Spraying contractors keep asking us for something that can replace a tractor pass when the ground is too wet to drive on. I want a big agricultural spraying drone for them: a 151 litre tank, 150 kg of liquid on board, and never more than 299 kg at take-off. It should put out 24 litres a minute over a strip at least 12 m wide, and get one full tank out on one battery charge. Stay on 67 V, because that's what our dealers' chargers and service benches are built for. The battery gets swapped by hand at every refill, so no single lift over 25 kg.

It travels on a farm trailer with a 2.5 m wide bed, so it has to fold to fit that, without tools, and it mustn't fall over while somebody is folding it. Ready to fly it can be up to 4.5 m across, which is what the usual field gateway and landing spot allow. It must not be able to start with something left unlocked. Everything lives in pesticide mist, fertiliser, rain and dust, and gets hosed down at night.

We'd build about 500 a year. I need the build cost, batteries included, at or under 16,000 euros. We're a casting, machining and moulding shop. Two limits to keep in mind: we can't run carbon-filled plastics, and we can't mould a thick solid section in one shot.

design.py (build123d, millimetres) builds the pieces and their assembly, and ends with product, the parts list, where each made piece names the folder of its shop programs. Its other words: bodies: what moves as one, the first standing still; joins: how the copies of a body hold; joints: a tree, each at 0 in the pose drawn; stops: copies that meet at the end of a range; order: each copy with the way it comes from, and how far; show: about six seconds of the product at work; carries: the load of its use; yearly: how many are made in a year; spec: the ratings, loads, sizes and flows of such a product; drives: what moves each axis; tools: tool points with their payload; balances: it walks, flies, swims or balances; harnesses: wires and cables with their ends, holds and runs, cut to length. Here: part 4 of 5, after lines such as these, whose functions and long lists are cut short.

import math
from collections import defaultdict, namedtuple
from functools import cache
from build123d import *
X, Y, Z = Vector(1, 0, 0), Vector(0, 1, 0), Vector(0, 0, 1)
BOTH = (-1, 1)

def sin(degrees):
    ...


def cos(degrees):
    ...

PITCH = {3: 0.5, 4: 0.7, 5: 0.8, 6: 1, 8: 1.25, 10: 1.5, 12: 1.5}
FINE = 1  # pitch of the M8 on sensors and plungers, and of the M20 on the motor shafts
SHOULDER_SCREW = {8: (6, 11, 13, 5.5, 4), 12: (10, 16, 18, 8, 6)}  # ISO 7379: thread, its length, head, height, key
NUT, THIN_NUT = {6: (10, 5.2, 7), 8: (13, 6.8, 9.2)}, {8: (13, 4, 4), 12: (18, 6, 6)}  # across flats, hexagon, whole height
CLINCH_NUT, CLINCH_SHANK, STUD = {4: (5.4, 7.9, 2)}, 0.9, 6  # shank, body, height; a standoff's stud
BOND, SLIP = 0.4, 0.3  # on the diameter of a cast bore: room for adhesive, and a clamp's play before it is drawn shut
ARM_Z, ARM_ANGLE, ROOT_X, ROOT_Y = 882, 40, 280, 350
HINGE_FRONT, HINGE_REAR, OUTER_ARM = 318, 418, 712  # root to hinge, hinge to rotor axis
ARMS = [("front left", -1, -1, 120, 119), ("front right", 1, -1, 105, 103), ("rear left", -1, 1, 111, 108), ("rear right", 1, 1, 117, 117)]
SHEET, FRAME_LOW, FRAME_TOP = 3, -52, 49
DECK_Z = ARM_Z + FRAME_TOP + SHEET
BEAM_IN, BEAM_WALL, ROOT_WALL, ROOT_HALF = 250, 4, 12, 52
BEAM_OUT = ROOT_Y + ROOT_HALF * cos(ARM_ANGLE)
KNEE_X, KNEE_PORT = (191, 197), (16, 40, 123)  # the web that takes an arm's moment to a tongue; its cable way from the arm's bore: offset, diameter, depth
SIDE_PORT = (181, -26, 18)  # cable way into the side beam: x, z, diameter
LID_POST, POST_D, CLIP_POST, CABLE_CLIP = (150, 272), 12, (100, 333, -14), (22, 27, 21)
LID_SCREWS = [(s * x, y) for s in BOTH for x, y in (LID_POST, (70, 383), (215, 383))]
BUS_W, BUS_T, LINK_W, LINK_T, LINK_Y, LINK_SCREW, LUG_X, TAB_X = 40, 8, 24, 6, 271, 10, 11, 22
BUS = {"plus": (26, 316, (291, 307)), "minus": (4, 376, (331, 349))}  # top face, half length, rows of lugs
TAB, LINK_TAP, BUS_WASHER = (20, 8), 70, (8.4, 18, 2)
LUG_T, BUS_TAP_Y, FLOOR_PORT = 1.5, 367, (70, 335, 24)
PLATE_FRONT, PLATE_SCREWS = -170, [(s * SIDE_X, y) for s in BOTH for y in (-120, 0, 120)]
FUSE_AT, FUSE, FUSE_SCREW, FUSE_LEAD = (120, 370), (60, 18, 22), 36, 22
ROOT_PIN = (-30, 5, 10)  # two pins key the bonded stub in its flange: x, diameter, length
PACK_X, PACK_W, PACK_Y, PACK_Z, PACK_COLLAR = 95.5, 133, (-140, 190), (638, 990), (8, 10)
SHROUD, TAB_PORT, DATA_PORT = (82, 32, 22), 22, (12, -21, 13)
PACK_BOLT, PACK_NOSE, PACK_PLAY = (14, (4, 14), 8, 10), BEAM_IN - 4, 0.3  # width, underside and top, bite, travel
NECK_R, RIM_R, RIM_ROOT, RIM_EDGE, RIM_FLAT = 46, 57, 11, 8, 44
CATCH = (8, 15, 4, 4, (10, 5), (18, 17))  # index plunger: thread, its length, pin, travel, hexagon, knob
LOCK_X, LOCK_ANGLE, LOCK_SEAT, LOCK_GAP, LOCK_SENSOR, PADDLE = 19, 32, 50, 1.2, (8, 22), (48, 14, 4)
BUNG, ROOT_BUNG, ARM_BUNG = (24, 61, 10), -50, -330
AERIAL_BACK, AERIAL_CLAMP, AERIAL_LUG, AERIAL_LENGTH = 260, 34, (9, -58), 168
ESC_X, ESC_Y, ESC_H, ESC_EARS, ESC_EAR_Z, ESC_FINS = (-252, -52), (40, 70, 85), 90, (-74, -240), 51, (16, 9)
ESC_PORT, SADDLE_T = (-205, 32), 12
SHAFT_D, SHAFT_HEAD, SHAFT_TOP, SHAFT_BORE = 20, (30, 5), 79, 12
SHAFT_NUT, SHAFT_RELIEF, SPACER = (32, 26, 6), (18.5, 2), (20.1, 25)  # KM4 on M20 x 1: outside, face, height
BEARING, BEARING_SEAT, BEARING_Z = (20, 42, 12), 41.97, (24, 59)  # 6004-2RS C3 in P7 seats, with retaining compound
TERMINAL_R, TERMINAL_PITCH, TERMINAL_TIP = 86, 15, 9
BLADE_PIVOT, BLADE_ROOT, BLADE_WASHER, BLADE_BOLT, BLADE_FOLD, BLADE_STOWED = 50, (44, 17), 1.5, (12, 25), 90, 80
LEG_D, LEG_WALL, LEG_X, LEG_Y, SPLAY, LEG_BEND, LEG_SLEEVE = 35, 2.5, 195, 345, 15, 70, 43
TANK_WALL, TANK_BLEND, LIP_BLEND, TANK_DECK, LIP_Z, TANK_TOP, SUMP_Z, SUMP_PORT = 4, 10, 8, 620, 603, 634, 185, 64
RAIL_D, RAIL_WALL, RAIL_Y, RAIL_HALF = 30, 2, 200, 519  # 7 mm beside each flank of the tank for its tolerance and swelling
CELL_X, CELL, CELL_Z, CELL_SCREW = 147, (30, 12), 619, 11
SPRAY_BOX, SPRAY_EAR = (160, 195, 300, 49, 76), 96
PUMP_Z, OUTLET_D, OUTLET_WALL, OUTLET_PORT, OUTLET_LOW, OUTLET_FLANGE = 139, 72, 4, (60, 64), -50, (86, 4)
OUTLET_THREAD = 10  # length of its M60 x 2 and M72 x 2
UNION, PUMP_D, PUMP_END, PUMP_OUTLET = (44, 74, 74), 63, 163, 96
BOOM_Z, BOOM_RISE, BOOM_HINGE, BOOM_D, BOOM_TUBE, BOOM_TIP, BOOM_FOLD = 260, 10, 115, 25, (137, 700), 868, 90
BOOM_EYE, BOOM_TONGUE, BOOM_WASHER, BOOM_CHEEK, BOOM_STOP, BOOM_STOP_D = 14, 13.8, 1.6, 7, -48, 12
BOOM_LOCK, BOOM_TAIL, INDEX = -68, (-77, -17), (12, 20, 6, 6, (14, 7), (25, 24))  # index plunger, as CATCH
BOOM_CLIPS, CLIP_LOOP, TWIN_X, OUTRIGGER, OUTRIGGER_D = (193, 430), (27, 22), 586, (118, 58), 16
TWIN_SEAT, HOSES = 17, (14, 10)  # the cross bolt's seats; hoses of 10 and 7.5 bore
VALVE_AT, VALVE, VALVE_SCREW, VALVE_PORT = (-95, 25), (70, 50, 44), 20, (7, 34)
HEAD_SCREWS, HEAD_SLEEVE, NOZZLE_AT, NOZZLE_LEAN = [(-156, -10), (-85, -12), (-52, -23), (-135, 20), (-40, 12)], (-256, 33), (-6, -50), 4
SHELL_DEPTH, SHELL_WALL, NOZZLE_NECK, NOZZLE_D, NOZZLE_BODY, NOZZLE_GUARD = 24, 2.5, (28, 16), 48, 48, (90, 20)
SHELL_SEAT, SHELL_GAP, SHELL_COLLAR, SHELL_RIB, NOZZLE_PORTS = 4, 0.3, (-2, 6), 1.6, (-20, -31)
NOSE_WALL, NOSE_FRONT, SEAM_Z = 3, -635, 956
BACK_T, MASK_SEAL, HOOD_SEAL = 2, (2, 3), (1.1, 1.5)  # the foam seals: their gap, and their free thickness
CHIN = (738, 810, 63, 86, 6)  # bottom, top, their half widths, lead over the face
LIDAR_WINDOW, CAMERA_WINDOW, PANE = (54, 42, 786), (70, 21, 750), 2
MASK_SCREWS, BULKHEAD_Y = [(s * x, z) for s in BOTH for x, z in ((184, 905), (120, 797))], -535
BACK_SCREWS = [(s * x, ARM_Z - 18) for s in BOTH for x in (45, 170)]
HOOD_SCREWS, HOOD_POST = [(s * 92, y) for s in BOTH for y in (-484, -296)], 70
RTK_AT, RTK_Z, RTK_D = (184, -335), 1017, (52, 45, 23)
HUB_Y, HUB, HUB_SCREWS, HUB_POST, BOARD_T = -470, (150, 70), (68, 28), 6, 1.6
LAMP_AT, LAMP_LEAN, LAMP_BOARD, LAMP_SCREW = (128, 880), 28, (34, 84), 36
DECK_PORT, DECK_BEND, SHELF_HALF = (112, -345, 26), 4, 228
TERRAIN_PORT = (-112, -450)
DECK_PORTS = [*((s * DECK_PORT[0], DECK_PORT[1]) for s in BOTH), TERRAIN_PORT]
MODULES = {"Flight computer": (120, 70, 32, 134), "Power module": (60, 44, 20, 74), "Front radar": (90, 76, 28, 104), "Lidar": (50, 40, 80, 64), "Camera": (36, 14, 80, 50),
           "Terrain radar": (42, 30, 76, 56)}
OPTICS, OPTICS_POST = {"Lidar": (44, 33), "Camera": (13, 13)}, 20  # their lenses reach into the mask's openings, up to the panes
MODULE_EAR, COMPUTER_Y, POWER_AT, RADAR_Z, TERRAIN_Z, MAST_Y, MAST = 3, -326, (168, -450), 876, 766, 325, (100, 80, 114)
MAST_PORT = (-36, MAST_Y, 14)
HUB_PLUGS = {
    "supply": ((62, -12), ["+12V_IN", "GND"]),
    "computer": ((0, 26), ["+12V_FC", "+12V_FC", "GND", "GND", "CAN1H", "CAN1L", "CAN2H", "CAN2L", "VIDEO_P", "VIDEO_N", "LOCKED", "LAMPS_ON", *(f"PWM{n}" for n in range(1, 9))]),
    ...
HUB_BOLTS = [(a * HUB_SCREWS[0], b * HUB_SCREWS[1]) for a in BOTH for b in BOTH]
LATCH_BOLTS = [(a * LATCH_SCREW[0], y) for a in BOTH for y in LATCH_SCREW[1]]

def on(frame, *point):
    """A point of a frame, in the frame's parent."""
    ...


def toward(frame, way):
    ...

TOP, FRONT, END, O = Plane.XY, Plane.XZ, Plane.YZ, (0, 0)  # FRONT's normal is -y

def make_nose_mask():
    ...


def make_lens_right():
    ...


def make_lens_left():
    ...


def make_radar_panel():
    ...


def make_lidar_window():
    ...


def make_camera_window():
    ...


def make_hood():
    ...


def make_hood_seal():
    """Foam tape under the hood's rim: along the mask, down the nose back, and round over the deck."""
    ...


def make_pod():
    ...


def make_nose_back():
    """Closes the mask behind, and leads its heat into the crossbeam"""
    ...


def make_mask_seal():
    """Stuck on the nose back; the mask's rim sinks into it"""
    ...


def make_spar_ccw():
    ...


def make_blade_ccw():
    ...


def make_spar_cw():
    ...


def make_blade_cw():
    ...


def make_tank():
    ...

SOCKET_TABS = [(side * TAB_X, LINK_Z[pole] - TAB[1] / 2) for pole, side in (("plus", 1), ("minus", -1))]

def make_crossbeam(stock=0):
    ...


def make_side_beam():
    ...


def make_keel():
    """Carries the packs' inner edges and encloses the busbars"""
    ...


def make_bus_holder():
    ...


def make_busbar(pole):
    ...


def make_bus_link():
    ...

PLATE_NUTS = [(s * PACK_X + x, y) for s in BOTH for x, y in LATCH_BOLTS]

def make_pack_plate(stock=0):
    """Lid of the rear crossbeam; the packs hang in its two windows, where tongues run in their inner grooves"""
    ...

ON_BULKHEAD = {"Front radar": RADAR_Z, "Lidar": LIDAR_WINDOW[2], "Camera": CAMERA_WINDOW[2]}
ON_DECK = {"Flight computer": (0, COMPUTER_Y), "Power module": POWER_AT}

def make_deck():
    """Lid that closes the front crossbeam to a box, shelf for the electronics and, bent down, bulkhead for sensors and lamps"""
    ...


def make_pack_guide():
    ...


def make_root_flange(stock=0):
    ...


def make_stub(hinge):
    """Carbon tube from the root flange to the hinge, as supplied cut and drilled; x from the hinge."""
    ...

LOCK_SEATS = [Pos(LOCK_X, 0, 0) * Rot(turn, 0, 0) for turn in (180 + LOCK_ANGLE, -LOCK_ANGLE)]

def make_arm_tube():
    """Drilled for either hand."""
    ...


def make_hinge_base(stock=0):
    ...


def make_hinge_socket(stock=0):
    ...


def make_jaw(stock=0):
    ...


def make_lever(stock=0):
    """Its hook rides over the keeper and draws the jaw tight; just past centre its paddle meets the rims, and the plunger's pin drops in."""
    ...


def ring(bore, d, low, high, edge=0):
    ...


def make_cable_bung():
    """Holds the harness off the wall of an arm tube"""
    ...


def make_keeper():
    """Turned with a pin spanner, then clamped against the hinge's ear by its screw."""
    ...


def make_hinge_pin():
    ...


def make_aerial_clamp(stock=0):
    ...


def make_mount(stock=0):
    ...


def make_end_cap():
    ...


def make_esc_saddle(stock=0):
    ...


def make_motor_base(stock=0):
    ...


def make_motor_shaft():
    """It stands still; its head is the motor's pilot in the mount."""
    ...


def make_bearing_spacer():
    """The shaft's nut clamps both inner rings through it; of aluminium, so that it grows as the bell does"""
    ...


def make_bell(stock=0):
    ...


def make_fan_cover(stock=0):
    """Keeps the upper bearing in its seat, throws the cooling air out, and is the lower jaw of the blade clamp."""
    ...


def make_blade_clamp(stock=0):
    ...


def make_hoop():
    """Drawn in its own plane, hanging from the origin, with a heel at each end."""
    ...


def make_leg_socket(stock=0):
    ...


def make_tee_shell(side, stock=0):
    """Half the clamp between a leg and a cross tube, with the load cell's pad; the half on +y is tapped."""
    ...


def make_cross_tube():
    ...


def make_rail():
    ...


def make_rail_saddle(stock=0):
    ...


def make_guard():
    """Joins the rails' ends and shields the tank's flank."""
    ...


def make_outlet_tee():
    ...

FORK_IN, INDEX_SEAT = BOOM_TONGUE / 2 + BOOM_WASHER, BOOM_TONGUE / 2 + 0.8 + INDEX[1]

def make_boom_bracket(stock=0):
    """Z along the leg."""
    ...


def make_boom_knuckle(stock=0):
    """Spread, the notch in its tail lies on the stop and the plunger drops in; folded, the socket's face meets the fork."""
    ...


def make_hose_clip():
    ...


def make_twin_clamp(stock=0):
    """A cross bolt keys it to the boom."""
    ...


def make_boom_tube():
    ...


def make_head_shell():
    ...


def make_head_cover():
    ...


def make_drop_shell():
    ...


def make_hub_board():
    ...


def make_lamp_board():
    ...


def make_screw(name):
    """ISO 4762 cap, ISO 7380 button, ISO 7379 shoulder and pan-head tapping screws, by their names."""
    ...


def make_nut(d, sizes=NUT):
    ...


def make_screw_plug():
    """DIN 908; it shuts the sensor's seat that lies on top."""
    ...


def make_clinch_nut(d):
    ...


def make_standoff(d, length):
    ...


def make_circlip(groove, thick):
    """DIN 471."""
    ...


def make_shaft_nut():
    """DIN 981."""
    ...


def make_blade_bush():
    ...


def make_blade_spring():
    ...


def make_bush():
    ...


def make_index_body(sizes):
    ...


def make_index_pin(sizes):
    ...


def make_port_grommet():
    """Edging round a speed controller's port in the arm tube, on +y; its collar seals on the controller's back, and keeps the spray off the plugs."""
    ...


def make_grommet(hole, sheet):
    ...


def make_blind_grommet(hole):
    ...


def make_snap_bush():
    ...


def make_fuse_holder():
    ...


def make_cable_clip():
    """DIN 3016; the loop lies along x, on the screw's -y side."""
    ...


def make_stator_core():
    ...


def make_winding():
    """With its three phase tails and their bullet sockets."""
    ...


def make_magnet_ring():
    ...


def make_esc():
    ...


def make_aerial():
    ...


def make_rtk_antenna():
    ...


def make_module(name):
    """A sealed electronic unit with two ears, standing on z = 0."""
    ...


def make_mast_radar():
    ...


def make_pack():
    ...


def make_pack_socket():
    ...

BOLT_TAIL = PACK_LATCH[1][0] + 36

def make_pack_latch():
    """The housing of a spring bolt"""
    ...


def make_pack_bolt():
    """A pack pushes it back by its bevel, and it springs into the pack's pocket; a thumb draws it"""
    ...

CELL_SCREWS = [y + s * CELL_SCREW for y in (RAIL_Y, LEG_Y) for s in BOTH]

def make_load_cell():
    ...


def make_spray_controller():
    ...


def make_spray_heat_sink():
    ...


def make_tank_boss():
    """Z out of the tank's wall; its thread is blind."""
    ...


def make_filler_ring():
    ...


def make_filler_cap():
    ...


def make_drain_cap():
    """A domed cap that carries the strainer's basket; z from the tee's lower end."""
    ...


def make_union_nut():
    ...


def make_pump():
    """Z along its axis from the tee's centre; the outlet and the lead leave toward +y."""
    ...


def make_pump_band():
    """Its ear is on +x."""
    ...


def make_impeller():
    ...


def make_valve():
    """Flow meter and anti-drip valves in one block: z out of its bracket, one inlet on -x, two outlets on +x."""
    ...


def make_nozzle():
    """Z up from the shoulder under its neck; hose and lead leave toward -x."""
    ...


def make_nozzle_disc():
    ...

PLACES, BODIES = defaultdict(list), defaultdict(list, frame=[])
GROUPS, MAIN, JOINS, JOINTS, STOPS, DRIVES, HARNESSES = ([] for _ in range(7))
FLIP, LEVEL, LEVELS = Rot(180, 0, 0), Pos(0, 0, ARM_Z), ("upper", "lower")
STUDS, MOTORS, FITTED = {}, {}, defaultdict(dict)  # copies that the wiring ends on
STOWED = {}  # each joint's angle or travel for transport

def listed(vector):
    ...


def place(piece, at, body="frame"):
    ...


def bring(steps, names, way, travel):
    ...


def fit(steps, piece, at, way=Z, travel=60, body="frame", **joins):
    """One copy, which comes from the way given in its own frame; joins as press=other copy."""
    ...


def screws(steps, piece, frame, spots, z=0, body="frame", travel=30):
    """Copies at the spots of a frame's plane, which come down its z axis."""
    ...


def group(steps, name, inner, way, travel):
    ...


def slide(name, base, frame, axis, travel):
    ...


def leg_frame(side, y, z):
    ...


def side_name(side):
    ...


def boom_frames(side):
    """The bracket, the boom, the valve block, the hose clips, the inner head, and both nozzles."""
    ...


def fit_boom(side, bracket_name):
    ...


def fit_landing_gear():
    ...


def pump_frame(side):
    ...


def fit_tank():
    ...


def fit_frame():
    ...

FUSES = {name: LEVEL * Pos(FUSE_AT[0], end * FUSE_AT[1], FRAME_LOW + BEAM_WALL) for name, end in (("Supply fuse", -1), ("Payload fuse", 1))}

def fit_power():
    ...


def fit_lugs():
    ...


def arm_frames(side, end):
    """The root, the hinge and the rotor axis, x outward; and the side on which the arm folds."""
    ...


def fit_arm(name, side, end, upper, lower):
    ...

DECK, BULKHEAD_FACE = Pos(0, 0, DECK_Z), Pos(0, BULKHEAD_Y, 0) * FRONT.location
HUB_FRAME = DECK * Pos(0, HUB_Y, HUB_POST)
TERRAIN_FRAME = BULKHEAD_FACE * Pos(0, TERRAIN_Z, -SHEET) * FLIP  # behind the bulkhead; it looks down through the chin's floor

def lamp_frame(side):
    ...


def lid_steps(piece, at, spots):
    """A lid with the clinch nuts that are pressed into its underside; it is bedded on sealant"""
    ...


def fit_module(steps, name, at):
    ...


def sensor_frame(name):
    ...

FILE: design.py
def fit_nose_back():
    at = Pos(0, -BEAM_OUT, 0) * FRONT.location
    back = fit(MAIN, "Nose back", at)
    screws(MAIN, "Button screw M4x8", at, BACK_SCREWS, BACK_T)
    screws(MAIN, "Button screw M4x8", Rot(0, 0, 180) * at, BACK_SCREWS)  # they shut the same holes in the rear beam
    fit(MAIN, "Mask seal", at * Pos(0, 0, BACK_T), glue=back)


def fit_nose():
    group(MAIN, "pack plate", lid_steps("Pack plate", DECK * Pos(0, 0, -SHEET), PLATE_NUTS), Z, 60)
    screws(MAIN, "Button screw M5x14", DECK, LID_SCREWS)
    screws(MAIN, "Tapping screw 4.2x13", DECK, PLATE_SCREWS)
    steps = lid_steps("Deck", Pos(), HOOD_SCREWS)
    fit_module(steps, "Terrain radar", TERRAIN_FRAME)
    group(MAIN, "deck", steps, Z, 220)
    screws(MAIN, "Button screw M5x14", DECK, [(x, -y) for x, y in LID_SCREWS])
    screws(MAIN, "Deck grommet", DECK, DECK_PORTS, -SHEET)
    for name, at in (*((n, DECK * Pos(*p)) for n, p in ON_DECK.items()), *((n, sensor_frame(n)) for n in ON_BULKHEAD)):
        fit_module(MAIN, name, at)
    fit(MAIN, "Mast radar", DECK * Pos(0, MAST_Y))
    screws(MAIN, "Button screw M3x6", DECK, [(s * MAST[2] / 2, MAST_Y) for s in BOTH], MODULE_EAR)
    screws(MAIN, "Board standoff", HUB_FRAME, HUB_BOLTS, -HUB_POST)
    fit(MAIN, "Hub board", HUB_FRAME)
    screws(MAIN, "Button screw M3x6", HUB_FRAME, HUB_BOLTS, BOARD_T)
    for side in BOTH:
        fit(MAIN, "Lamp board", lamp_frame(side))
        screws(MAIN, "Button screw M3x6", lamp_frame(side), [(0, s * LAMP_SCREW) for s in BOTH], BOARD_T)
    screws(MAIN, "Hood standoff", DECK, HOOD_SCREWS)
    steps = []
    mask = fit(steps, "Nose mask", Pos())
    for lens in ("Lens left", "Lens right"):
        fit(steps, lens, Pos(), -Y, 90, glue=mask)
    for pane, lead, z in (("Radar panel", 0, RADAR_Z), ("Lidar window", CHIN[4], LIDAR_WINDOW[2]), ("Camera window", CHIN[4], CAMERA_WINDOW[2])):
        fit(steps, pane, Pos(0, NOSE_FRONT - lead, z) * FRONT.location, glue=mask)
    group(MAIN, "mask", steps, -Y, 260)
    screws(MAIN, "Cap screw M3x8", BULKHEAD_FACE, MASK_SCREWS, NOSE_WALL, travel=90)
    steps = []
    hood = fit(steps, "Hood", Pos())
    fit(steps, "Air scoop", Pos(), glue=hood)
    fit(steps, "Hood seal", Pos(), -Z, glue=hood)
    spots = [(s * RTK_AT[0], RTK_AT[1]) for s in BOTH]
    screws(steps, "RTK antenna", Pos(), spots, RTK_Z)
    screws(steps, "Antenna nut", Rot(0, 180, 0), spots, NOSE_WALL - RTK_Z, travel=90)
    group(MAIN, "hood", steps, Z, 100)
    screws(MAIN, "Button screw M4x10", DECK, HOOD_SCREWS, HOOD_POST + NOSE_WALL, travel=70)


def fit_packs():
    for side in BOTH:
        name, at = f"{side_name(side)} pack latch", DECK * Pos(side * PACK_X, 0)
        fit(MAIN, "Pack", Pos(side * PACK_X, 0, 0), travel=420)
        bring(MAIN, [place("Pack latch", at), place("Pack bolt", at, name)], Y, 20)
        screws(MAIN, "Button screw M4x8", at, LATCH_BOLTS, 2)
        slide(name, "frame", at * Pos(0, BOLT_TAIL, sum(PACK_BOLT[1]) / 2), Y, PACK_BOLT[3])


BOOM_BRACKETS = fit_landing_gear()
fit_tank()
fit_frame()
fit_power()
fit_nose_back()
for row in ARMS:
    fit_arm(*row)
for hand_side, holder in zip(BOTH, BOOM_BRACKETS):
    fit_boom(hand_side, holder)
fit_lugs()
fit_nose()
fit_packs()


# ---------------------------------------------------------------- Wiring and hoses
# 67 V, 720 A in a loaded hover and 1550 A at the motors' peak: both packs, sockets, links, busbars. The packs' own switches, fuses and BMS cut it.
#   8 speed controllers, 90 A on average, on AWG4 pairs in the arm harnesses; each drives its motor through a phase harness.
#   Spray controller, 36 A at most, behind a 50 A fuse on the payload harness; its fused outputs feed pumps, nozzles and valves
#   through the spray harnesses, and it reads the flow meters and the load cells.
#   Power module, 1 A, behind a 5 A fuse on the supply harness.
# 12 V, 4 A: power module, hub board (5 A fuse), then a 2 A fuse each for flight computer, three radars, lidar, camera and lamps,
#   and 0.2 A for the lock sensors.
# The flight computer gives each speed controller its throttle pulse and reads it back on CAN1; sensors, packs and payload are on CAN2.
# Both buses are stars at 250 kbit/s, terminated at their middle on the hub board.
# It arms only while all four arms are spread and latched, and both packs report their bolts home on the pins that mate last. The motors have neither brake nor encoder.

# free lengths of each kind of harness, run by run
LENGTHS = {
    "upper phases": [105], "lower phases": [89], "12 V": [95], "computer": [95], "Front radar": [100], "Lidar": [255], "Camera": [295], "lamp": [155], "RTK": [170],
    "front arm": [340, 155, 828, 40, 350, 155, 140, 91, 82, 155, 140, 89, 89], "front aerial": [375],
    "rear arm": [335, 513, 110, 155, 925, 40, 350, 155, 140, 91, 82, 155, 140, 89, 89], "rear aerial": [1105],
    "supply fuse": [165], "payload fuse": [130], "supply": [85, 125, 115], "Mast radar": [1125], "Terrain radar": [300], "left pack": [1015], "right pack": [990],
    "payload": [80, 95, 1045, 125, 150, 125], "load cells": [175, 150, 150, 295, 135],
    "left spray": [350, 145, 110, 300, 215, 117, 110, 83, 265, 239, 231, 205, 210, 255, 320, 325, 260],
    "right spray": [350, 145, 110, 300, 215, 117, 110, 83, 265, 239, 231, 205, 210, 255, 330, 335, 260]}
MOTOR_AMPS, PAYLOAD_AMPS, LIDS_OFF = 95, 36, "Cable clip-4"


def end_at(copy, by, frame, at, out, row=None, **more):
    return {"on": copy, "by": by, "at": listed(on(frame, *at)), "out": listed(toward(frame, out)), **({"row": listed(toward(frame, row))} if row else {}), **more}


def hold_at(frame, at, along, **more):
    return {"at": listed(on(frame, *at)), "along": listed(toward(frame, Vector(along).normalized())), **more}


def hub_plug(name):
    return {"board": "Hub board-1", "ref": f"J{list(HUB_PLUGS).index(name) + 1}", "keyed": "colour and length", "after": "Lamp board-2"}


def lug(pole, x, y, out):
    return end_at(STUDS[pole, x, y], "ring M6", LEVEL, (x, y, BUS[pole][0] + LINK_T * (abs(x) > BUS_W)), out, Z, after=LIDS_OFF)


def fuse_lead(fuse, side):
    return end_at(f"{fuse}-1", "lead", FUSES[fuse], (side * FUSE_LEAD, 0, FUSE[2]), Z)


def wire_fuse(fuse, stud, side, wire, amps):
    """From the bus to one lead of a fuse holder; gives its other lead."""
    harness(fuse.lower(), LIDS_OFF, {"bus": stud, "fuse": fuse_lead(fuse, side)}, {}, [["bus", "fuse"]], [["+67V", "bus.1", "fuse.1", f"{wire} silicone red", amps]])
    return fuse_lead(fuse, -side) | {"after": LIDS_OFF}


def cores(nets, first=1, amps=0.1):
    colours = iter(("white", "blue", "yellow", "green", "grey", "pink"))
    return [[net, str(first + k), str(k + 1), *(("red", amps) if net[0] == "+" else ("black", amps) if net == "GND" else (next(colours), 0.02))] for k, net in enumerate(nets)]


def cable(kind, start, end, nets, first=1, amps=0.1):
    return {"kind": kind, "from": start, "to": end, "cores": cores(nets, first, amps)}


def harness(name, after, ends, holds, runs, wires=(), cables=()):
    """A run lists its ends, holds and points, or is a pair of a cover and such a list; the free lengths are set in between."""
    lengths, laid = iter(next(found for kind, found in LENGTHS.items() if name.endswith(kind) or name.split()[::2] == kind.split())), []
    for cover, run in (run if isinstance(run, tuple) else (None, run) for run in runs):
        via = []
        for stop in run:
            via += [stop, next(lengths)] if isinstance(stop, str) and stop != run[-1] else [stop if isinstance(stop, str) else listed(stop)]
        laid.append({"via": via, "cover": cover} if cover else via)
    HARNESSES.append({"name": name, "after": after, "ends": ends, "holds": holds, "runs": laid, "wires": list(wires), "cables": list(cables)})


def to_the_rear(side, z):
    """From under a deck grommet through the side beam into the rear crossbeam."""
    x, level = side * SIDE_PORT[0], ARM_Z + SIDE_PORT[1] + z
    return [(side * (DECK_PORT[0] + 30), DECK_PORT[1] + 15, ARM_Z - 20 + z), *((x, y, level) for y in (-BEAM_IN - 18, 20 - BEAM_IN, BEAM_IN - 20, BEAM_IN + 14))]


def wire_arm(name, side, end):
    arm, (root, joint, tip, hand) = f"{name} arm", arm_frames(side, end)
    fitted, nets = FITTED[arm], HUB_PLUGS[name][1]
    port, knee_port = (side * DECK_PORT[0], DECK_PORT[1] + 5 * end), (side * KNEE_X[0], BEAM_IN + 40, ARM_Z - 8)
    inward = [(*port, DECK_Z + 12), (*port, DECK_Z - 15), *([*to_the_rear(side, 3), knee_port] if end > 0 else ())]
    ends = {"hub": hub_plug(name) | {"fitted_in_place": True},
            "lock": end_at(fitted["lock"], "lead", joint * Rot(90 - 90 * hand, 0, 0) * LOCK_SEATS[hand < 0], (0, 0, RIM_R - LOCK_GAP - LOCK_SENSOR[1]), -Z)}
    holds = {"clip": hold_at(LEVEL, (side * CLIP_POST[0], end * (CLIP_POST[1] - CABLE_CLIP[2]), CLIP_POST[2] + CABLE_CLIP[1] / 2), X, by=fitted["clip"], after=LIDS_OFF),
             "root": hold_at(root, (ROOT_BUNG + BUNG[2] / 2, 0, 0), X, by=fitted["root bung"]),
             "fork": hold_at(tip, (ARM_BUNG - 35, 0, 0), X),  # the lock sensor's lead crosses the hinge inside the braid
             "tip": hold_at(tip, (ARM_BUNG + BUNG[2] / 2, 0, 0), X, by=fitted["arm bung"])}
    runs = [("ties", ["hub", *inward, "root"])]
    if end > 0:  # sleeved through the side beam and both its ports
        holds |= {f"sleeve {n}": hold_at(LEVEL, (side * SIDE_PORT[0], e * (BEAM_IN + 6), SIDE_PORT[1] + 3), Y) for n, e in enumerate(BOTH, 1)}
        runs = [("ties", ["hub", *inward[:3], "sleeve 1"]), ("sleeve", ["sleeve 1", "sleeve 2"]), ["sleeve 2", knee_port, "root"]]
    runs += [("braid", ["clip", "root"]), ("braid", ["root", on(joint, 0, hand * 15, 0), "fork"]), ("braid", ["fork", "tip"]), ["fork", *(on(joint, x, -hand * 8, -20) for x in (260, 80)), "lock"]]
    wires, cables = [], [cable("3x0.14 cable", "hub", "lock", nets[8:], 9)]
    radio = end_at("Flight computer-1", "SMA", DECK, (side * COMPUTER_HALF[0], COMPUTER_Y + 6 + 9 * end, 20), side * X, keyed="label", fitted_in_place=True, after="Hub board-1")
    harness(f"{name} aerial", fitted["hung"], {"radio": radio, "aerial": end_at(fitted["aerial"], "lead", joint, (-AERIAL_BACK, 0, AERIAL_LUG[1] + 20), Z)},
            {}, [["radio", *inward, *(on(root, ROOT_BUNG + x, 0, -5) for x in (-25, 35)), "aerial"]], cables=[{"kind": "coax RG178", "d": 1.8, "from": "radio", "to": "aerial"}])
    for k, level in enumerate(LEVELS):
        seat, winding, _ = MOTORS[f"{arm} {level} rotor"]
        esc, frame = fitted[level], tip * Rot(180 - 180 * k, 0, 0)
        ends[level] = end_at(esc, "bullet", frame, (ESC_PORT[0] + 4, ESC_Y[0], 0), -Y, Z, pitch=11, amps=150, mm2=25)
        ends[f"{level} signal"] = end_at(esc, "JST GH 4", frame, (ESC_PORT[0] - 7, ESC_Y[0], 0), -Y, Z, keyed="label")
        runs += [("braid", ["tip", level]), ["tip", f"{level} signal"]]
        cables.append(cable("4x0.14 screened cable", "hub", f"{level} signal", nets[4 * k:4 * k + 4], 4 * k + 1))
        for n, (pole, net, colour) in enumerate(POLES_67, 1):
            turn = k * (20 if pole == "minus" else -5)  # the outer lugs point at the clip
            ends[f"{level} {pole}"] = lug(pole, side * LUG_X, end * BUS[pole][2][k], Vector(side * cos(turn), -end * sin(turn))) | {"after": STUDS["minus", 0, BUS_TAP_Y]}
            runs.append([f"{level} {pole}", "clip"])
            wires.append([net, f"{level} {pole}.1", f"{level}.{n}", f"AWG4 silicone {colour}", MOTOR_AMPS])
        harness(f"{name} {level} phases", esc,
                {"esc": end_at(esc, "lead", frame, (ESC_X[1], TERMINAL_R - 12, 0), X, Z, pitch=TERMINAL_PITCH),
                 "motor": end_at(winding, "bullet", seat, (0, -TERMINAL_R, TERMINAL_TIP), -Z, X, pitch=TERMINAL_PITCH, amps=150, mm2=16)},
                {}, [["esc", "motor"]], [[f"{phase} {name} {level}", f"esc.{n}", f"motor.{n}", "16 mm2 silicone black", MOTOR_AMPS] for n, phase in enumerate("UVW", 1)])
    harness(arm, fitted["hung"], ends, holds, runs, wires, cables)


def wire_nose():
    power = DECK * Pos(*POWER_AT)
    width, length = (v / 2 for v in MODULES["Power module"][:2])
    port, feeds = (DECK_PORT[0] + 6, DECK_PORT[1]), {"+12V_FC": "red", "GND": "black"}
    harness("supply", LIDS_OFF,
            {"plus": wire_fuse("Supply fuse", lug("plus", LUG_X, -LINK_Y, X), -1, "1 mm2", 1), "minus": lug("minus", 0, -BUS_TAP_Y, X),
             "module": end_at("Power module-1", "XT30", power, (-10, length, 8), Y, X, after="Hub board-1")},
            {"fork": hold_at(DECK, (*port, -14), Z)}, [["plus", "fork"], ["minus", "fork"], ["fork", (*port, DECK_Z + 8), "module"]],
            [[net, f"{pole}.1", f"module.{n}", f"1 mm2 silicone {colour}", 1] for n, (pole, net, colour) in enumerate(POLES_67, 1)])
    harness("12 V", "Hub board-1", {"hub": hub_plug("supply"), "module": end_at("Power module-1", "lead", power, (-width, -14, 8), -X, Y, pitch=4)}, {}, [["module", "hub"]],
            [[net, f"module.{n}", f"hub.{n}", f"AWG18 {colour}", 4] for n, (net, colour) in enumerate(zip(HUB_PLUGS["supply"][1], ("red", "black")), 1)])
    harness("computer", "Hub board-1", {"hub": hub_plug("computer"), "unit": end_at("Flight computer-1", "Micro-Fit 2x10", DECK, (0, COMPUTER_Y - COMPUTER_HALF[1], 18), -Y, X)}, {},
            [("twisted", ["hub", "unit"])], [[net, f"hub.{n}", f"unit.{n}", "AWG26 " + feeds.get(net, "white"), 0.45 if net in feeds else 0.02]
                                             for n, net in enumerate(HUB_PLUGS["computer"][1], 1)])
    for name, at, out, way, amps in (("Front radar", (0, MODULES["Front radar"][1] / 2, 18), Y, [], 0.7),
                                     ("Lidar", (MODULES["Lidar"][0] / 2, 0, 22), X, [(62, 840, 22), (50, 925, 22)], 0.6),
                                     ("Camera", (-MODULES["Camera"][0] / 2, 0, 22), -X, [(-62, 840, 22), (-50, 925, 22)], 0.25)):
        unit = end_at(f"{name}-1", "JST GH 4", sensor_frame(name), at, out, Z, keyed="length")
        harness(name, "Hub board-1", {"hub": hub_plug(name), "unit": unit}, {}, [["unit", *(on(BULKHEAD_FACE, *p) for p in way), "hub"]],
                cables=[cable("4x0.14 twisted-pair cable", "hub", "unit", HUB_PLUGS[name][1], amps=amps)])
    unit = end_at("Terrain radar-1", "JST GH 4", TERRAIN_FRAME, (-MODULES["Terrain radar"][0] / 2, 0, 60), -X, Z)
    harness("Terrain radar", "Hub board-1", {"hub": hub_plug("Terrain radar"), "unit": unit}, {}, [["unit", *((*TERRAIN_PORT, DECK_Z + z) for z in (-40, 12)), "hub"]],
            cables=[cable("4x0.14 twisted-pair cable", "hub", "unit", HUB_PLUGS["Terrain radar"][1], amps=0.2)])
    port = (-DECK_PORT[0] - 6, DECK_PORT[1])
    harness("Mast radar", LIDS_OFF, {"hub": hub_plug("Mast radar"), "unit": end_at("Mast radar-1", "JST GH 4", DECK, (*MAST_PORT[:2], 0), -Z, Y)}, {},
            [["hub", (*port, DECK_Z + 12), (*port, DECK_Z - 15), *to_the_rear(-1, -5), (-172, 300, ARM_Z - 10), (-120, MAST_Y + 12, ARM_Z + 24), "unit"]],
            cables=[cable("4x0.14 twisted-pair cable", "hub", "unit", HUB_PLUGS["Mast radar"][1], amps=0.85)])
    for k, side in enumerate(BOTH, 1):
        name, port = f"{side_name(side)} pack", (side * DECK_PORT[0], DECK_PORT[1])
        socket = end_at(f"Pack socket-{k}", "M8 3", LEVEL, (side * PACK_X + DATA_PORT[0], BEAM_IN + BEAM_WALL + 3, DATA_PORT[1]), Y)
        harness(name, "Bus link-2", {"hub": hub_plug(name), "socket": socket}, {},
                [["hub", (*port, DECK_Z + 12), (*port, DECK_Z - 15), *to_the_rear(side, -5), (side * 140, BEAM_IN + 58, ARM_Z - 34), "socket"]],
                cables=[cable("3x0.14 twisted-pair cable", "hub", "socket", HUB_PLUGS[name][1])])
        name = f"{side_name(side)} lamp"
        harness(name, "Lamp board-2", {"hub": hub_plug(name), "lamp": {"board": f"Lamp board-{k}", "ref": "J1"}}, {}, [["hub", (side * 120, BULKHEAD_Y, DECK_Z + 12), "lamp"]],
                [[net, f"hub.{n}", f"lamp.{n}", f"AWG26 {colour}", 0.25] for n, (net, colour) in enumerate(zip(HUB_PLUGS[name][1], ("red", "black")), 1)])
        harness(f"{side_name(side)} RTK", "Hub board-1",
                {"antenna": end_at(f"RTK antenna-{k}", "SMA", Pos(), (side * RTK_AT[0], RTK_AT[1], RTK_Z - 11), -Z),
                 "radio": end_at("Flight computer-1", "SMA", DECK, (side * COMPUTER_HALF[0], COMPUTER_Y - 21, 20), side * X, keyed="label")},
                {}, [["radio", "antenna"]], cables=[{"kind": "coax RG178", "d": 1.8, "from": "radio", "to": "antenna"}])


def wire_payload():
    port, floor = (DECK_PORT[0] - 6, DECK_PORT[1]), (*FLOOR_PORT[:2], ARM_Z + FRAME_LOW)
    harness("payload", LIDS_OFF,
            {"plus": wire_fuse("Payload fuse", lug("plus", TAB_X + LINK_TAP, LINK_Y, Y), 1, "6 mm2", PAYLOAD_AMPS), "minus": lug("minus", 0, BUS_TAP_Y, X), "hub": hub_plug("payload"),
             "power": end_at("Spray controller-1", "XT90", SPRAY_BACK, (0, 0, 16), Y, X), "bus": end_at("Spray controller-1", "M8 3", SPRAY_BACK, (0, 0, 38), Y)},
            {"floor": hold_at(Pos(*floor), (0, 0, 10), Z), "fork": hold_at(Pos(*floor), (0, 40, -100), Z)},
            [["plus", "floor"], ["minus", "floor"], ["hub", (*port, DECK_Z + 12), (*port, DECK_Z - 15), *to_the_rear(1, -5), "floor"],
             ("sleeve", ["floor", floor, "fork"]), ("sleeve", ["fork", "power"]), ["fork", "bus"]],
            [[net, f"{pole}.1", f"power.{n}", f"6 mm2 silicone {colour}", PAYLOAD_AMPS] for n, (pole, net, colour) in enumerate(POLES_67, 1)],
            [cable("3x0.14 twisted-pair cable", "hub", "bus", HUB_PLUGS["payload"][1])])


def wire_spray(side):
    k, name = 1 + (side > 0), side_name(side)
    bracket, boom, valve, clips, _, nozzles = boom_frames(side)
    pump, behind = pump_frame(side), LEG_Y + LEG_D / 2
    ends = {"plug": end_at("Spray controller-1", "M23 16", SPRAY_BACK, (side * 32, 0, 20), Y, keyed="coded insert"),
            "pump": end_at(f"Pump-{k}", "lead", pump, (0, PUMP_D / 2, PUMP_OUTLET + 28), Y),
            "outlet": end_at(f"Pump-{k}", "fitting", pump, (0, PUMP_D / 2 + 16, PUMP_OUTLET), Y),
            "inlet": end_at(f"Valve block-{k}", "fitting", valve, (-VALVE[0] / 2 - 12, 0, VALVE_PORT[1]), -X),
            "valve": end_at(f"Valve block-{k}", "lead", valve, (20, -side * VALVE[1] / 2, 24), -side * Y)}
    holds = {"high": hold_at(leg_frame(side, behind + 8, 510), O, Z, tie=f"Landing hoop-{k}"),
             "low": hold_at(leg_frame(side, behind + 8, 370), O, Z, tie=f"Landing hoop-{k}"),
             "pair": hold_at(pump, (0, 130, PUMP_OUTLET + 4), Y), "part": hold_at(Pos(), (side * 125, 320, 215), (side * 0.2, 1, 0.4)),
             **{f"clip {n}": hold_at(at, (CLIP_LOOP[0], 0), Z, by=f"Hose clip-{2 * k - 2 + n}") for n, at in enumerate(clips, 1)},
             "head": hold_at(boom, (BOOM_TIP + HEAD_SLEEVE[0] + 45, side * 21, -8), X, tie="Head shell-2" if side > 0 else "Head cover-1")}
    runs = [("ties", ["plug", (side * 170, 410, 620), "high"]), ["high", "low"], ["low", "valve"], ["low", (side * 210, 385, 310), "part"], ["part", "pair"], ["part", "inlet"],
            ["pair", "pump"], ["pair", "outlet"], ["low", on(boom, 70, side * 36, 24), "clip 1"], ("ties", ["clip 1", "clip 2"]), ["clip 2", "head"]]
    cables = [cable("4x0.5 cable", "plug", "pump", SPRAY_NETS, 1, 3), cable("4x0.25 cable", "plug", "valve", ["+12V_SPRAY", *SPRAY_NETS[1:]], 5, 1),
              {"kind": "white PU hose", "d": HOSES[0], "from": "outlet", "to": "inlet"}]
    for n, (which, at) in enumerate(zip(("outer", "inner"), nozzles)):
        nozzle = f"Nozzle-{2 * k - n}"
        ends[f"{which} valve"] = end_at(f"Valve block-{k}", "fitting", valve, (VALVE[0] / 2 + 10, (1 - 2 * n) * side * VALVE_PORT[0], VALVE_PORT[1]), X)
        for what, by, z in zip(("motor", "feed"), ("lead", "fitting"), NOZZLE_PORTS):
            ends[f"{which} {what}"] = end_at(nozzle, by, at, (-NOZZLE_D / 2 - 8, 0, z), -X)
            runs.append(["clip 2", *[on(boom, x, -y, z - low) for x, y, low in ((530, 70, 10), (500, 145, 60)) if side < 0], f"{which} {what}"] if n else ["head", f"{which} {what}"])
        runs.append([f"{which} valve", "clip 1"])
        cables += [cable("4x1.0 cable", "plug", f"{which} motor", SPRAY_NETS, 9 + 4 * n, 7.5), {"kind": "black PU hose", "d": HOSES[1], "from": f"{which} valve", "to": f"{which} feed"}]
    harness(f"{name} spray", f"Valve block-{k}", ends, holds, runs, cables=cables)
    ends = {"plug": end_at("Spray controller-1", "M12 8", SPRAY_BACK, (side * 62, 0, 16), Y, keyed="length")}
    cells = Pos(side * CELL_X, 0, CELL_Z + CELL[1] / 2)
    ends["front"] = end_at(f"Load cell-{2 * k - 1}", "lead", cells, (-side * CELL[0] / 2, 45 - LEG_Y), -side * X)
    ends["rear"] = end_at(f"Load cell-{2 * k}", "lead", cells, (0, CELL_SCREWS[-1] + 8), Y)
    lane = side * (CELL_X - CELL[0] + 3)
    holds = {f"tape {n}": hold_at(Pos(), (lane, y, TANK_DECK + 2.5), Y, by="tape", on="Tank-1") for n, y in enumerate((-150, 0, 150), 1)}
    harness(f"{name} load cells", "Spray controller-1", ends, holds, [["front", "tape 1", "tape 2", "tape 3", (lane, LEG_Y, CELL_Z), "plug"], ["rear", "plug"]],
            cables=[cable("4x0.14 screened cable", "plug", which, ["+5V_BRIDGE", "GND", f"{which} {name} A", f"{which} {name} B"], 1 + 4 * n, 0.02) for n, which in enumerate(("front", "rear"))])


POLES_67 = [("plus", "+67V", "red"), ("minus", "GND", "black")]
SPRAY_NETS = ["+67V_FUSED", "GND", "CAN3H", "CAN3L"]
SPRAY_BACK, COMPUTER_HALF = Pos(0, SPRAY_BOX[2], CELL_Z), [v / 2 for v in MODULES["Flight computer"][:2]]
for row in ARMS:
    wire_arm(*row[:3])
wire_nose()
wire_payload()
for hand_side in BOTH:
    wire_spray(hand_side)


def copies(piece, part):
    return [at * part for at in PLACES[piece]]


if __name__ == "__main__":
    assembly = Compound(children=[
        *copies("Crossbeam", make_crossbeam()),  # Crossbeam
        *copies("Side beam", make_side_beam()),  # Side beam
        *copies("Keel", make_keel()),  # Keel
        *copies("Pack plate", make_pack_plate()),  # Pack plate
        *copies("Deck", make_deck()),  # Deck
        *copies("Pack guide", make_pack_guide()),  # Pack guide
        *copies("Bus holder", make_bus_holder()),  # Bus holder
        *copies("Busbar plus", make_busbar("plus")),  # Busbar plus
        *copies("Busbar minus", make_busbar("minus")),  # Busbar minus
        *copies("Bus link", make_bus_link()),  # Bus link
        *copies("Root flange", make_root_flange()),  # Root flange
        *copies("Aerial clamp", make_aerial_clamp()),  # Aerial clamp
        *copies("Hinge base", make_hinge_base()),  # Hinge base
        *copies("Hinge socket", make_hinge_socket()),  # Hinge socket
        *copies("Hinge pin", make_hinge_pin()),  # Hinge pin
        *copies("Clamp jaw", make_jaw()),  # Clamp jaw
        *copies("Latch lever", make_lever()),  # Latch lever
        *copies("Latch keeper", make_keeper()),  # Latch keeper
        *copies("Cable bung", make_cable_bung()),  # Cable bung
        *copies("ESC saddle", make_esc_saddle()),  # ESC saddle
        *copies("Motor mount", make_mount()),  # Motor mount
        *copies("Mount cap", make_end_cap()),  # Mount cap
        *copies("Motor base", make_motor_base()),  # Motor base
        *copies("Motor shaft", make_motor_shaft()),  # Motor shaft
        *copies("Bearing spacer", make_bearing_spacer()),  # Bearing spacer
        *copies("Bell", make_bell()),  # Bell
        *copies("Fan cover", make_fan_cover()),  # Fan cover
        *copies("Blade clamp", make_blade_clamp()),  # Blade clamp
        *copies("Blade spar CW", make_spar_cw()),  # Blade spar CW
        *copies("Blade spar CCW", make_spar_ccw()),  # Blade spar CCW
        *copies("Blade CW", make_blade_cw()),  # Blade CW
        *copies("Blade CCW", make_blade_ccw()),  # Blade CCW
        *copies("Landing hoop", make_hoop()),  # Landing hoop
        *copies("Leg socket", make_leg_socket()),  # Leg socket
        *copies("Tee shell", make_tee_shell(1)),  # Tee shell
        *copies("Tee cover", make_tee_shell(-1)),  # Tee cover
        *copies("Cross tube", make_cross_tube()),  # Cross tube
        *copies("Rail", make_rail()),  # Rail
        *copies("Rail saddle", make_rail_saddle()),  # Rail saddle
        *copies("Tank guard", make_guard()),  # Tank guard
        *copies("Tank", make_tank()),  # Tank
        *copies("Outlet tee", make_outlet_tee()),  # Outlet tee
        *copies("Boom bracket", make_boom_bracket()),  # Boom bracket
        *copies("Boom knuckle", make_boom_knuckle()),  # Boom knuckle
        *copies("Hose clip", make_hose_clip()),  # Hose clip
        *copies("Twin clamp", make_twin_clamp()),  # Twin clamp
        *copies("Head shell", make_head_shell()),  # Head shell
        *copies("Head cover", make_head_cover()),  # Head cover
        *copies("Drop shell", make_drop_shell()),  # Drop shell
        *copies("Nose mask", make_nose_mask()),  # Nose mask
        *copies("Hood", make_hood()),  # Hood
        *copies("Air scoop", make_pod()),  # Air scoop
        *copies("Nose back", make_nose_back()),  # Nose back
        *copies("Mask seal", make_mask_seal()),  # Mask seal
        *copies("Lens left", make_lens_left()),  # Lens left
        *copies("Lens right", make_lens_right()),  # Lens right
        *copies("Radar panel", make_radar_panel()),  # Radar panel
        *copies("Lidar window", make_lidar_window()),  # Lidar window
        *copies("Camera window", make_camera_window()),  # Camera window

        *copies("Hub board", make_hub_board()),  # Hub board
        *copies("Lamp board", make_lamp_board()),  # Lamp board
        *copies("Front stub", make_stub(HINGE_FRONT)),  # Front stub
        *copies("Rear stub", make_stub(HINGE_REAR)),  # Rear stub
        *copies("Arm tube", make_arm_tube()),  # Arm tube
        *copies("Boom tube", make_boom_tube()),  # Boom tube
        *copies("Outrigger", ring(OUTRIGGER_D - 4, OUTRIGGER_D, -11, OUTRIGGER[0] + 20)),  # Outrigger
        *copies("Hinge bush", make_bush()),  # Hinge bush
        *copies("Pin circlip", make_circlip(13.4, 1)),  # Pin circlip
        *copies("Shaft nut", make_shaft_nut()),  # Shaft nut
        *copies("Lever pin", ring(0, 6, 0, 28, 0.6)),  # Lever pin
        *copies("Root pin", ring(0, ROOT_PIN[1], 0, ROOT_PIN[2], 0.5)),  # Root pin
        *copies("Catch plunger", make_index_body(CATCH)),  # Catch plunger
        *copies("Catch pin", make_index_pin(CATCH)),  # Catch pin
        *copies("Lock sensor", ring(0, LOCK_SENSOR[0], -LOCK_SENSOR[1], 0, 0.4)),  # Lock sensor
        *copies("Thin nut M8x1", make_nut(8, THIN_NUT)),  # Thin nut M8x1
        *copies("Screw plug", make_screw_plug()),  # Screw plug
        *copies("Port grommet", make_port_grommet()),  # Port grommet
        *copies("Aerial", make_aerial()),  # Aerial
        *copies("Stator core", make_stator_core()),  # Stator core
        *copies("Stator winding", make_winding()),  # Stator winding
        *copies("Magnet ring", make_magnet_ring()),  # Magnet ring
        *copies("Bearing inner ring", ring(BEARING[0], 27, 0, BEARING[2])),  # Bearing inner ring
        *copies("Bearing outer ring", ring(27.4, BEARING[1], 0, BEARING[2], 0.3)),  # Bearing outer ring
        *copies("Speed controller", make_esc()),  # Speed controller
        *copies("Pack", make_pack()),  # Pack
        *copies("Pack socket", make_pack_socket()),  # Pack socket
        *copies("Pack latch", make_pack_latch()),  # Pack latch
        *copies("Pack bolt", make_pack_bolt()),  # Pack bolt
        *copies("Flight computer", make_module("Flight computer")),  # Flight computer
        *copies("Power module", make_module("Power module")),  # Power module
        *copies("Front radar", make_module("Front radar")),  # Front radar
        *copies("Lidar", make_module("Lidar")),  # Lidar
        *copies("Camera", make_module("Camera")),  # Camera
        *copies("Terrain radar", make_module("Terrain radar")),  # Terrain radar
        *copies("Mast radar", make_mast_radar()),  # Mast radar
        *copies("RTK antenna", make_rtk_antenna()),  # RTK antenna
        *copies("Antenna nut", make_nut(12, THIN_NUT)),  # Antenna nut
        *copies("Deck grommet", make_grommet(DECK_PORT[2], SHEET)),  # Deck grommet
        *copies("Floor grommet", make_grommet(FLOOR_PORT[2], BEAM_WALL)),  # Floor grommet
        *copies("Breather", make_blind_grommet(FLOOR_PORT[2])),  # Breather
        *copies("Blind grommet 22", make_blind_grommet(TAB_PORT)),  # Blind grommet 22
        *copies("Blind grommet 13", make_blind_grommet(DATA_PORT[2])),  # Blind grommet 13
        *copies("Edge bush", make_snap_bush()),  # Edge bush
        *copies("Supply fuse", make_fuse_holder()),  # Supply fuse
        *copies("Payload fuse", make_fuse_holder()),  # Payload fuse
        *copies("Clinch nut M4", make_clinch_nut(4)),  # Clinch nut M4
        *copies("Index plunger", make_index_body(INDEX)),  # Index plunger
        *copies("Index pin", make_index_pin(INDEX)),  # Index pin
        *copies("Boom stop", ring(8.2, BOOM_STOP_D, 0, 2 * FORK_IN)),  # Boom stop
        *copies("Cable clip", make_cable_clip()),  # Cable clip
        *copies("Board standoff", make_standoff(3, HUB_POST)),  # Board standoff
        *copies("Hood standoff", make_standoff(4, HOOD_POST)),  # Hood standoff
        *copies("Optics standoff", make_standoff(3, OPTICS_POST)),  # Optics standoff
        *copies("Hood seal", make_hood_seal()),  # Hood seal
        *copies("Load cell", make_load_cell()),  # Load cell
        *copies("Spray controller", make_spray_controller()),  # Spray controller
        *copies("Spray heat sink", make_spray_heat_sink()),  # Spray heat sink
        *copies("Tube insert", ring(8, RAIL_D - 2 * RAIL_WALL - BOND, -22, 0, 0.5)),  # Tube insert
        *copies("Tank boss", make_tank_boss()),  # Tank boss
        *copies("Filler ring", make_filler_ring()),  # Filler ring
        *copies("Filler cap", make_filler_cap()),  # Filler cap
        *copies("Drain cap", make_drain_cap()),  # Drain cap
        *copies("Pump", make_pump()),  # Pump
        *copies("Pump band", make_pump_band()),  # Pump band
        *copies("Impeller", make_impeller()),  # Impeller
        *copies("Union nut", make_union_nut()),  # Union nut
        *copies("Valve block", make_valve()),  # Valve block
        *copies("Nozzle", make_nozzle()),  # Nozzle
        *copies("Nozzle disc", make_nozzle_disc()),  # Nozzle disc
        *copies("Blade bush", make_blade_bush()),  # Blade bush
        *copies("Blade washer", ring(12.2, 40, 0, BLADE_WASHER)),  # Blade washer
        *copies("Blade spring", make_blade_spring()),  # Blade spring
        *copies("Boom washer", ring(8.4, 16, 0, BOOM_WASHER)),  # Boom washer
        *copies("Bus washer", ring(*BUS_WASHER[:2], 0, BUS_WASHER[2])),  # Bus washer
        *copies("Lock nut M6", make_nut(6)),  # Lock nut M6
        *copies("Lock nut M8", make_nut(8)),  # Lock nut M8
        *copies("Button screw M3x6", make_screw("Button screw M3x6")),  # Button screw M3x6
        *copies("Button screw M4x10", make_screw("Button screw M4x10")),  # Button screw M4x10
        *copies("Button screw M4x16", make_screw("Button screw M4x16")),  # Button screw M4x16
        *copies("Button screw M4x8", make_screw("Button screw M4x8")),  # Button screw M4x8
        *copies("Button screw M5x10", make_screw("Button screw M5x10")),  # Button screw M5x10
        *copies("Button screw M5x14", make_screw("Button screw M5x14")),  # Button screw M5x14
        *copies("Button screw M6x10", make_screw("Button screw M6x10")),  # Button screw M6x10
        *copies("Button screw M6x20", make_screw("Button screw M6x20")),  # Button screw M6x20
        *copies("Button screw M8x16", make_screw("Button screw M8x16")),  # Button screw M8x16
        *copies("Button screw M8x20", make_screw("Button screw M8x20")),  # Button screw M8x20
        *copies("Button screw M8x25", make_screw("Button screw M8x25")),  # Button screw M8x25
        *copies("Button screw M8x45", make_screw("Button screw M8x45")),  # Button screw M8x45
        *copies("Cap screw M3x8", make_screw("Cap screw M3x8")),  # Cap screw M3x8
        *copies("Cap screw M5x14", make_screw("Cap screw M5x14")),  # Cap screw M5x14
        *copies("Cap screw M5x16", make_screw("Cap screw M5x16")),  # Cap screw M5x16
        *copies("Cap screw M6x12", make_screw("Cap screw M6x12")),  # Cap screw M6x12
        *copies("Cap screw M6x16", make_screw("Cap screw M6x16")),  # Cap screw M6x16
        *copies("Cap screw M6x45", make_screw("Cap screw M6x45")),  # Cap screw M6x45
        *copies("Cap screw M6x50", make_screw("Cap screw M6x50")),  # Cap screw M6x50
        *copies("Cap screw M6x80", make_screw("Cap screw M6x80")),  # Cap screw M6x80
        *copies("Cap screw M8x40", make_screw("Cap screw M8x40")),  # Cap screw M8x40
        *copies("Shoulder screw 12x25", make_screw("Shoulder screw 12x25")),  # Shoulder screw 12x25
        *copies("Shoulder screw 8x30", make_screw("Shoulder screw 8x30")),  # Shoulder screw 8x30
        *copies("Tapping screw 3.5x16", make_screw("Tapping screw 3.5x16")),  # Tapping screw 3.5x16
        *copies("Tapping screw 4.2x13", make_screw("Tapping screw 4.2x13")),  # Tapping screw 4.2x13
    ])


def unit(name, finish, material, grams, **more):
    return {"bought": name, "finish": finish, "material": material, "grams": grams, **more}


def thread(d, start, end, pitch=None, male=False):
    return {"male": male, "d": d, "pitch": pitch or PITCH[d], "from": list(start), "to": list(end)}


def standoff_threads(d, length):
    return [thread(d, (0, 0, 0), (0, 0, -STUD), male=True), thread(d, (0, 0, length), (0, 0, max(length - 10, 1)))]


def screw_entry(name):
    kind, _, size = name.split()
    if kind != "Shoulder":
        return {"bought": {"Cap": "ISO4762 ", "Button": "ISO7380 ", "Tapping": "TAPPING "}[kind] + size, "finish": "stainless steel", "material": "stainless steel 304"}
    d, length = map(int, size.split("x"))
    m, reach, head, height, _ = SHOULDER_SCREW[d]
    grams = round(0.0058 * (d * d * length + m * m * reach + head * head * height))
    return unit(f"shoulder screw {d} x {length}, M{m}, ISO 7379, 12.9, with thread-locking patch", "zinc steel", "alloy steel 12.9", grams, threads=[thread(m, (0, 0, 0), (0, 0, -reach), male=True)])


MOTOR_KIT = "frameless outer-rotor brushless motor 152 x 34, 36 slots, 42 poles, 67 V, 7 kW, 13 kW peak"
PLUNGER = "index plunger M8x1, pin 4, travel 4, no rest position"
BOOM_PLUNGER = "index plunger M12x1.5, pin 6, travel 6, no rest position"
SPRING_BOLT = "sprung slam latch with bevelled bolt 14 x 10 and thumb knob, travel 10, 15 to 25 N, holds 2 kN"
SPRAY_HUB = "sealed spray controller 67 V 40 A with fused outputs and load cell inputs, CAN"
TANK_LID = "sprayer tank lid 100 with spin-weld ring, seal and breather"
PUMP = "impeller pump with brushless motor and driver, 67 V 200 W, 20 L/min, union nut and FKM seal"
NOZZLE = "centrifugal atomiser nozzle with brushless motor and driver, 67 V 500 W, 9 L/min"
OUTLET_THREADS = [thread(OUTLET_D, (0, 0, OUTLET_LOW), (0, 0, OUTLET_LOW + OUTLET_THREAD), 2, True),
                  *(thread(OUTLET_PORT[0], (s * OUTLET_PORT[1], 0, 0), (s * (OUTLET_PORT[1] - OUTLET_THREAD), 0, 0), 2, True) for s in BOTH)]


def running(turns, spray):
    return {drive["joint"]: 360 * (turns * MOTORS[drive["joint"]][2] if drive["joint"] in MOTORS else spray) for drive in DRIVES}


def stowing(*kinds):
    flown = running(FLIGHT_TURNS + 1, 0)
    return {name: angle + flown.get(name, 0) for name, angle in STOWED.items() if name.rstrip(" 12").endswith(kinds)}


FLIGHT_TURNS = 6
product = {
    "name": "Coaxial eight-rotor crop spraying drone, 151 litres",
    "yearly": 500,
    "pieces": {
        "Crossbeam": {"folder": "crossbeam", "material": "aluminium A356", "finish": "#202124 paint"},  # all the A356 castings are aged to T6
        "Side beam": {"folder": "side_beam", "material": "aluminium 6061-T6", "finish": "#202124 paint"},
        "Keel": {"folder": "keel", "material": "aluminium 6061-T6", "finish": "#202124 paint"},
        "Pack plate": {"folder": "pack_plate", "material": "aluminium 5052-H32", "finish": "#202124 paint"},
        "Deck": {"folder": "deck", "material": "aluminium 5052-H32", "finish": "#202124 paint"},
        "Pack guide": {"folder": "pack_guide", "material": "acetal (POM)", "finish": "#232427 plastic"},
        "Bus holder": {"folder": "bus_holder", "material": "PA6-GF30 V0", "finish": "#232427 plastic"},
        "Busbar plus": {"folder": "busbar_plus", "material": "aluminium 6063-T6", "finish": "tin"},
        "Busbar minus": {"folder": "busbar_minus", "material": "aluminium 6063-T6", "finish": "tin"},
        "Bus link": {"folder": "bus_link", "material": "copper", "finish": "tin"},
        "Root flange": {"folder": "root_flange", "material": "aluminium A356", "finish": "#202124 paint"},
        "Aerial clamp": {"folder": "aerial_clamp", "material": "aluminium A356", "finish": "#202124 paint"},
        "Hinge base": {"folder": "hinge_base", "material": "aluminium A356", "finish": "#202124 paint"},
        "Hinge socket": {"folder": "hinge_socket", "material": "aluminium A356", "finish": "#202124 paint"},
        "Hinge pin": {"folder": "hinge_pin", "material": "stainless steel 420", "finish": "stainless steel"},
        "Clamp jaw": {"folder": "clamp_jaw", "material": "aluminium A356", "finish": "#202124 paint"},
        "Latch lever": {"folder": "latch_lever", "material": "aluminium A356", "finish": "#202124 paint"},
        "Latch keeper": {"folder": "latch_keeper", "material": "stainless steel 303", "finish": "stainless steel"},
        "Cable bung": {"folder": "cable_bung", "material": "rubber EPDM", "finish": "black rubber"},
        "Port grommet": {"folder": "port_grommet", "material": "rubber EPDM", "finish": "black rubber"},
        "ESC saddle": {"folder": "esc_saddle", "material": "aluminium A356", "finish": "#202124 paint"},
        "Motor mount": {"folder": "motor_mount", "material": "aluminium A356", "finish": "#9a9ea3 paint"},
        "Mount cap": {"folder": "mount_cap", "material": "ASA", "finish": "#9a9ea3 plastic"},
        "Motor base": {"folder": "motor_base", "material": "aluminium A356", "finish": "#b8bcc2 paint"},
        "Motor shaft": {"folder": "motor_shaft", "material": "stainless steel 420", "finish": "stainless steel"},
        "Bearing spacer": {"folder": "bearing_spacer", "material": "aluminium 7075-T6", "finish": "aluminium"},
        "Bell": {"folder": "bell", "material": "aluminium A356", "finish": "#b8bcc2 paint"},
        "Fan cover": {"folder": "fan_cover", "material": "aluminium A356", "finish": "#b8bcc2 paint"},
        "Blade clamp": {"folder": "blade_clamp", "material": "aluminium A356", "finish": "#202124 paint"},
        "Blade spar CW": {"folder": "spar_cw", "material": "PA6-GF30", "finish": "#303134 plastic"},
        "Blade spar CCW": {"folder": "spar_ccw", "material": "PA6-GF30", "finish": "#303134 plastic"},
        "Blade CW": {"folder": "blade_cw", "material": "PA6-GF30", "finish": "#303134 plastic"},
        "Blade CCW": {"folder": "blade_ccw", "material": "PA6-GF30", "finish": "#303134 plastic"},
        "Landing hoop": {"folder": "landing_hoop", "material": "aluminium 6061-T6", "finish": "#202124 paint"},
        "Leg socket": {"folder": "leg_socket", "material": "aluminium A356", "finish": "#202124 paint"},
        "Tee shell": {"folder": "tee_shell", "material": "aluminium A356", "finish": "#202124 paint"},
        "Tee cover": {"folder": "tee_cover", "material": "aluminium A356", "finish": "#202124 paint"},
        "Cross tube": {"folder": "cross_tube", "material": "aluminium 6061-T6", "finish": "#202124 paint"},
        "Rail": {"folder": "rail", "material": "aluminium 6061-T6", "finish": "#202124 paint"},
        "Rail saddle": {"folder": "rail_saddle", "material": "aluminium A356", "finish": "#202124 paint"},
        "Tank guard": {"folder": "tank_guard", "material": "PA6-GF30", "finish": "#232427 plastic"},
        "Tank": {"folder": "tank", "material": "HDPE", "finish": "#d9dbe0 plastic"},
        "Outlet tee": {"folder": "outlet_tee", "material": "HDPE", "finish": "#d9dbe0 plastic", "threads": OUTLET_THREADS},
        "Boom bracket": {"folder": "boom_bracket", "material": "aluminium A356", "finish": "#202124 paint"},
        "Boom knuckle": {"folder": "boom_knuckle", "material": "aluminium A356", "finish": "#202124 paint"},
        "Hose clip": {"folder": "hose_clip", "material": "PA6-GF30", "finish": "#232427 plastic"},
        "Twin clamp": {"folder": "twin_clamp", "material": "PA6-GF30", "finish": "#232427 plastic"},
        "Head shell": {"folder": "head_shell", "material": "PA6-GF30", "finish": "#232427 plastic"},
        "Head cover": {"folder": "head_cover", "material": "PA6-GF30", "finish": "#232427 plastic"},
        "Drop shell": {"folder": "drop_shell", "material": "PA6-GF30", "finish": "#232427 plastic"},
        "Nose mask": {"folder": "nose_mask", "material": "PC-ABS", "finish": "#d23338 paint"},
        "Hood": {"folder": "hood", "material": "PC-ABS", "finish": "#d23338 paint"},
        "Air scoop": {"folder": "air_scoop", "material": "PC-ABS", "finish": "#232427 plastic"},
        "Nose back": {"folder": "nose_back", "material": "aluminium 5052-H32", "finish": "#202124 paint"},
        "Mask seal": {"folder": "mask_seal", "material": "foam", "finish": "black rubber"},  # closed-cell EPDM
        "Lens left": {"folder": "lens_left", "material": "PC", "finish": "white plastic"},
        "Lens right": {"folder": "lens_right", "material": "PC", "finish": "white plastic"},
        "Radar panel": {"folder": "radar_panel", "material": "acrylic", "finish": "#4c4e50 plastic"},
        "Lidar window": {"folder": "lidar_window", "material": "acrylic", "finish": "#3c3e40 plastic"},
        "Camera window": {"folder": "camera_window", "material": "acrylic", "finish": "clear"},
        "Hub board": {"folder": "hub_board", "material": "FR4", "finish": "green plastic"},  # both boards are conformally coated
        "Lamp board": {"folder": "lamp_board", "material": "FR4", "finish": "white plastic"},
        "Front stub": unit("carbon fibre tube 65 x 3 x 254", "#38393c plastic", "carbon fibre epoxy", 230),
        "Rear stub": unit("carbon fibre tube 65 x 3 x 354", "#38393c plastic", "carbon fibre epoxy", 320),
        "Arm tube": unit("carbon fibre tube 65 x 3 x 756", "#38393c plastic", "carbon fibre epoxy", 680),
        "Boom tube": unit("carbon fibre tube 25 x 2 x 563", "#38393c plastic", "carbon fibre epoxy", 125),
        "Outrigger": unit("carbon fibre tube 16 x 2 x 149", "#38393c plastic", "carbon fibre epoxy", 20),
        "Hinge bush": unit("flanged composite bush 14 x 16 x 12, flange 22", "tin-plated steel", "mild steel strip with sintered bronze and PTFE lining", 5.6),
        "Pin circlip": unit("shaft circlip DIN 471 14 x 1", "stainless steel", "stainless spring steel", 0.6, flexible=True),
        "Shaft nut": unit("bearing nut KM4, M20x1, DIN 981, with thread-locking patch", "stainless steel", "stainless steel 304", 19, threads=[thread(SHAFT_D, (0, 0, 0), (0, 0, SHAFT_NUT[2]), FINE)]),
        "Lever pin": {"bought": "ISO2338 6x28"},
        "Root pin": {"bought": "ISO2338 5x10"},
        "Catch plunger": unit(PLUNGER, "stainless steel", "stainless steel", 6, threads=[thread(CATCH[0], (0, 0, -1), (0, 0, -CATCH[1]), FINE, True)]),
        "Catch pin": unit(PLUNGER, "#232427 plastic", "stainless steel pin with a PA6 knob", 6),
        "Lock sensor": unit("inductive proximity sensor M8x1, 22 long, flush, 2 mm on all metals, 12 V, IP67, with lead", "stainless steel", "stainless steel", 6,
                            threads=[thread(LOCK_SENSOR[0], (0, 0, -LOCK_SENSOR[1]), (0, 0, 0), FINE, True)]),
        "Thin nut M8x1": {"bought": "ISO4035 M8x1"},
        "Screw plug": unit("screw plug DIN908 M8x1, steel, hexagon socket 4", "blackened steel", "zinc-nickel plated steel", 5, threads=[thread(LOCK_SENSOR[0], (0, 0, 0), (0, 0, -8), FINE, True)]),
        "Aerial": unit("rod antenna 2.4 GHz with coaxial lead", "#3a3b3e plastic", "ABS", 30),
        "Stator core": unit(MOTOR_KIT, "dark grey paint", "electrical steel", 1000),
        "Stator winding": unit(MOTOR_KIT, "copper", "copper", 620),
        "Magnet ring": unit(MOTOR_KIT, "steel", "steel and NdFeB", 600),
        "Bearing inner ring": {"bought": "BEARING 6004"},
        "Bearing outer ring": {"bought": "BEARING 6004"},
        "Speed controller": unit("potted brushless speed controller 18S 76 V, 120 A, 260 A peak, CAN, with leads", "#8d8c88 paint", "aluminium", 870),
        "Pack": unit("lithium battery pack 18S 67 V 38 Ah with BMS, protection, thermistors, fuse, precharge, power switch and bolt sensor", "#8c8c90 plastic", "PC-ABS", 19000),
        "Pack socket": unit("finger-proof blade battery connector 100 V 600 A, 900 A peak, with last-mate CAN pins, flange seal and two M8 tabs", "#232427 plastic", "PA6-GF30 V0 and copper", 380,
                            threads=[thread(8, (x, LINK_Y, z + TAB[1] / 2), (x, LINK_Y, z - TAB[1] / 2)) for x, z in SOCKET_TABS]),
        "Pack latch": unit(SPRING_BOLT, "#202124 paint", "aluminium", 55),
        "Pack bolt": unit(SPRING_BOLT, "stainless steel", "stainless steel with a PA6 knob", 55),
        "Flight computer": unit("flight controller with IMU, dual RTK receiver and radio link, 12 V 10 W", "aluminium", "aluminium", 380),
        "Power module": unit("fused DC-DC converter 30-90 V to 12 V 8 A", "aluminium", "aluminium", 110),
        "Front radar": unit("imaging radar module 77 GHz, 12 V 8 W, CAN", "#232427 plastic", "PBT", 220),
        "Lidar": unit("solid-state lidar module, 12 V 7 W, CAN", "#232427 plastic", "aluminium", 230),
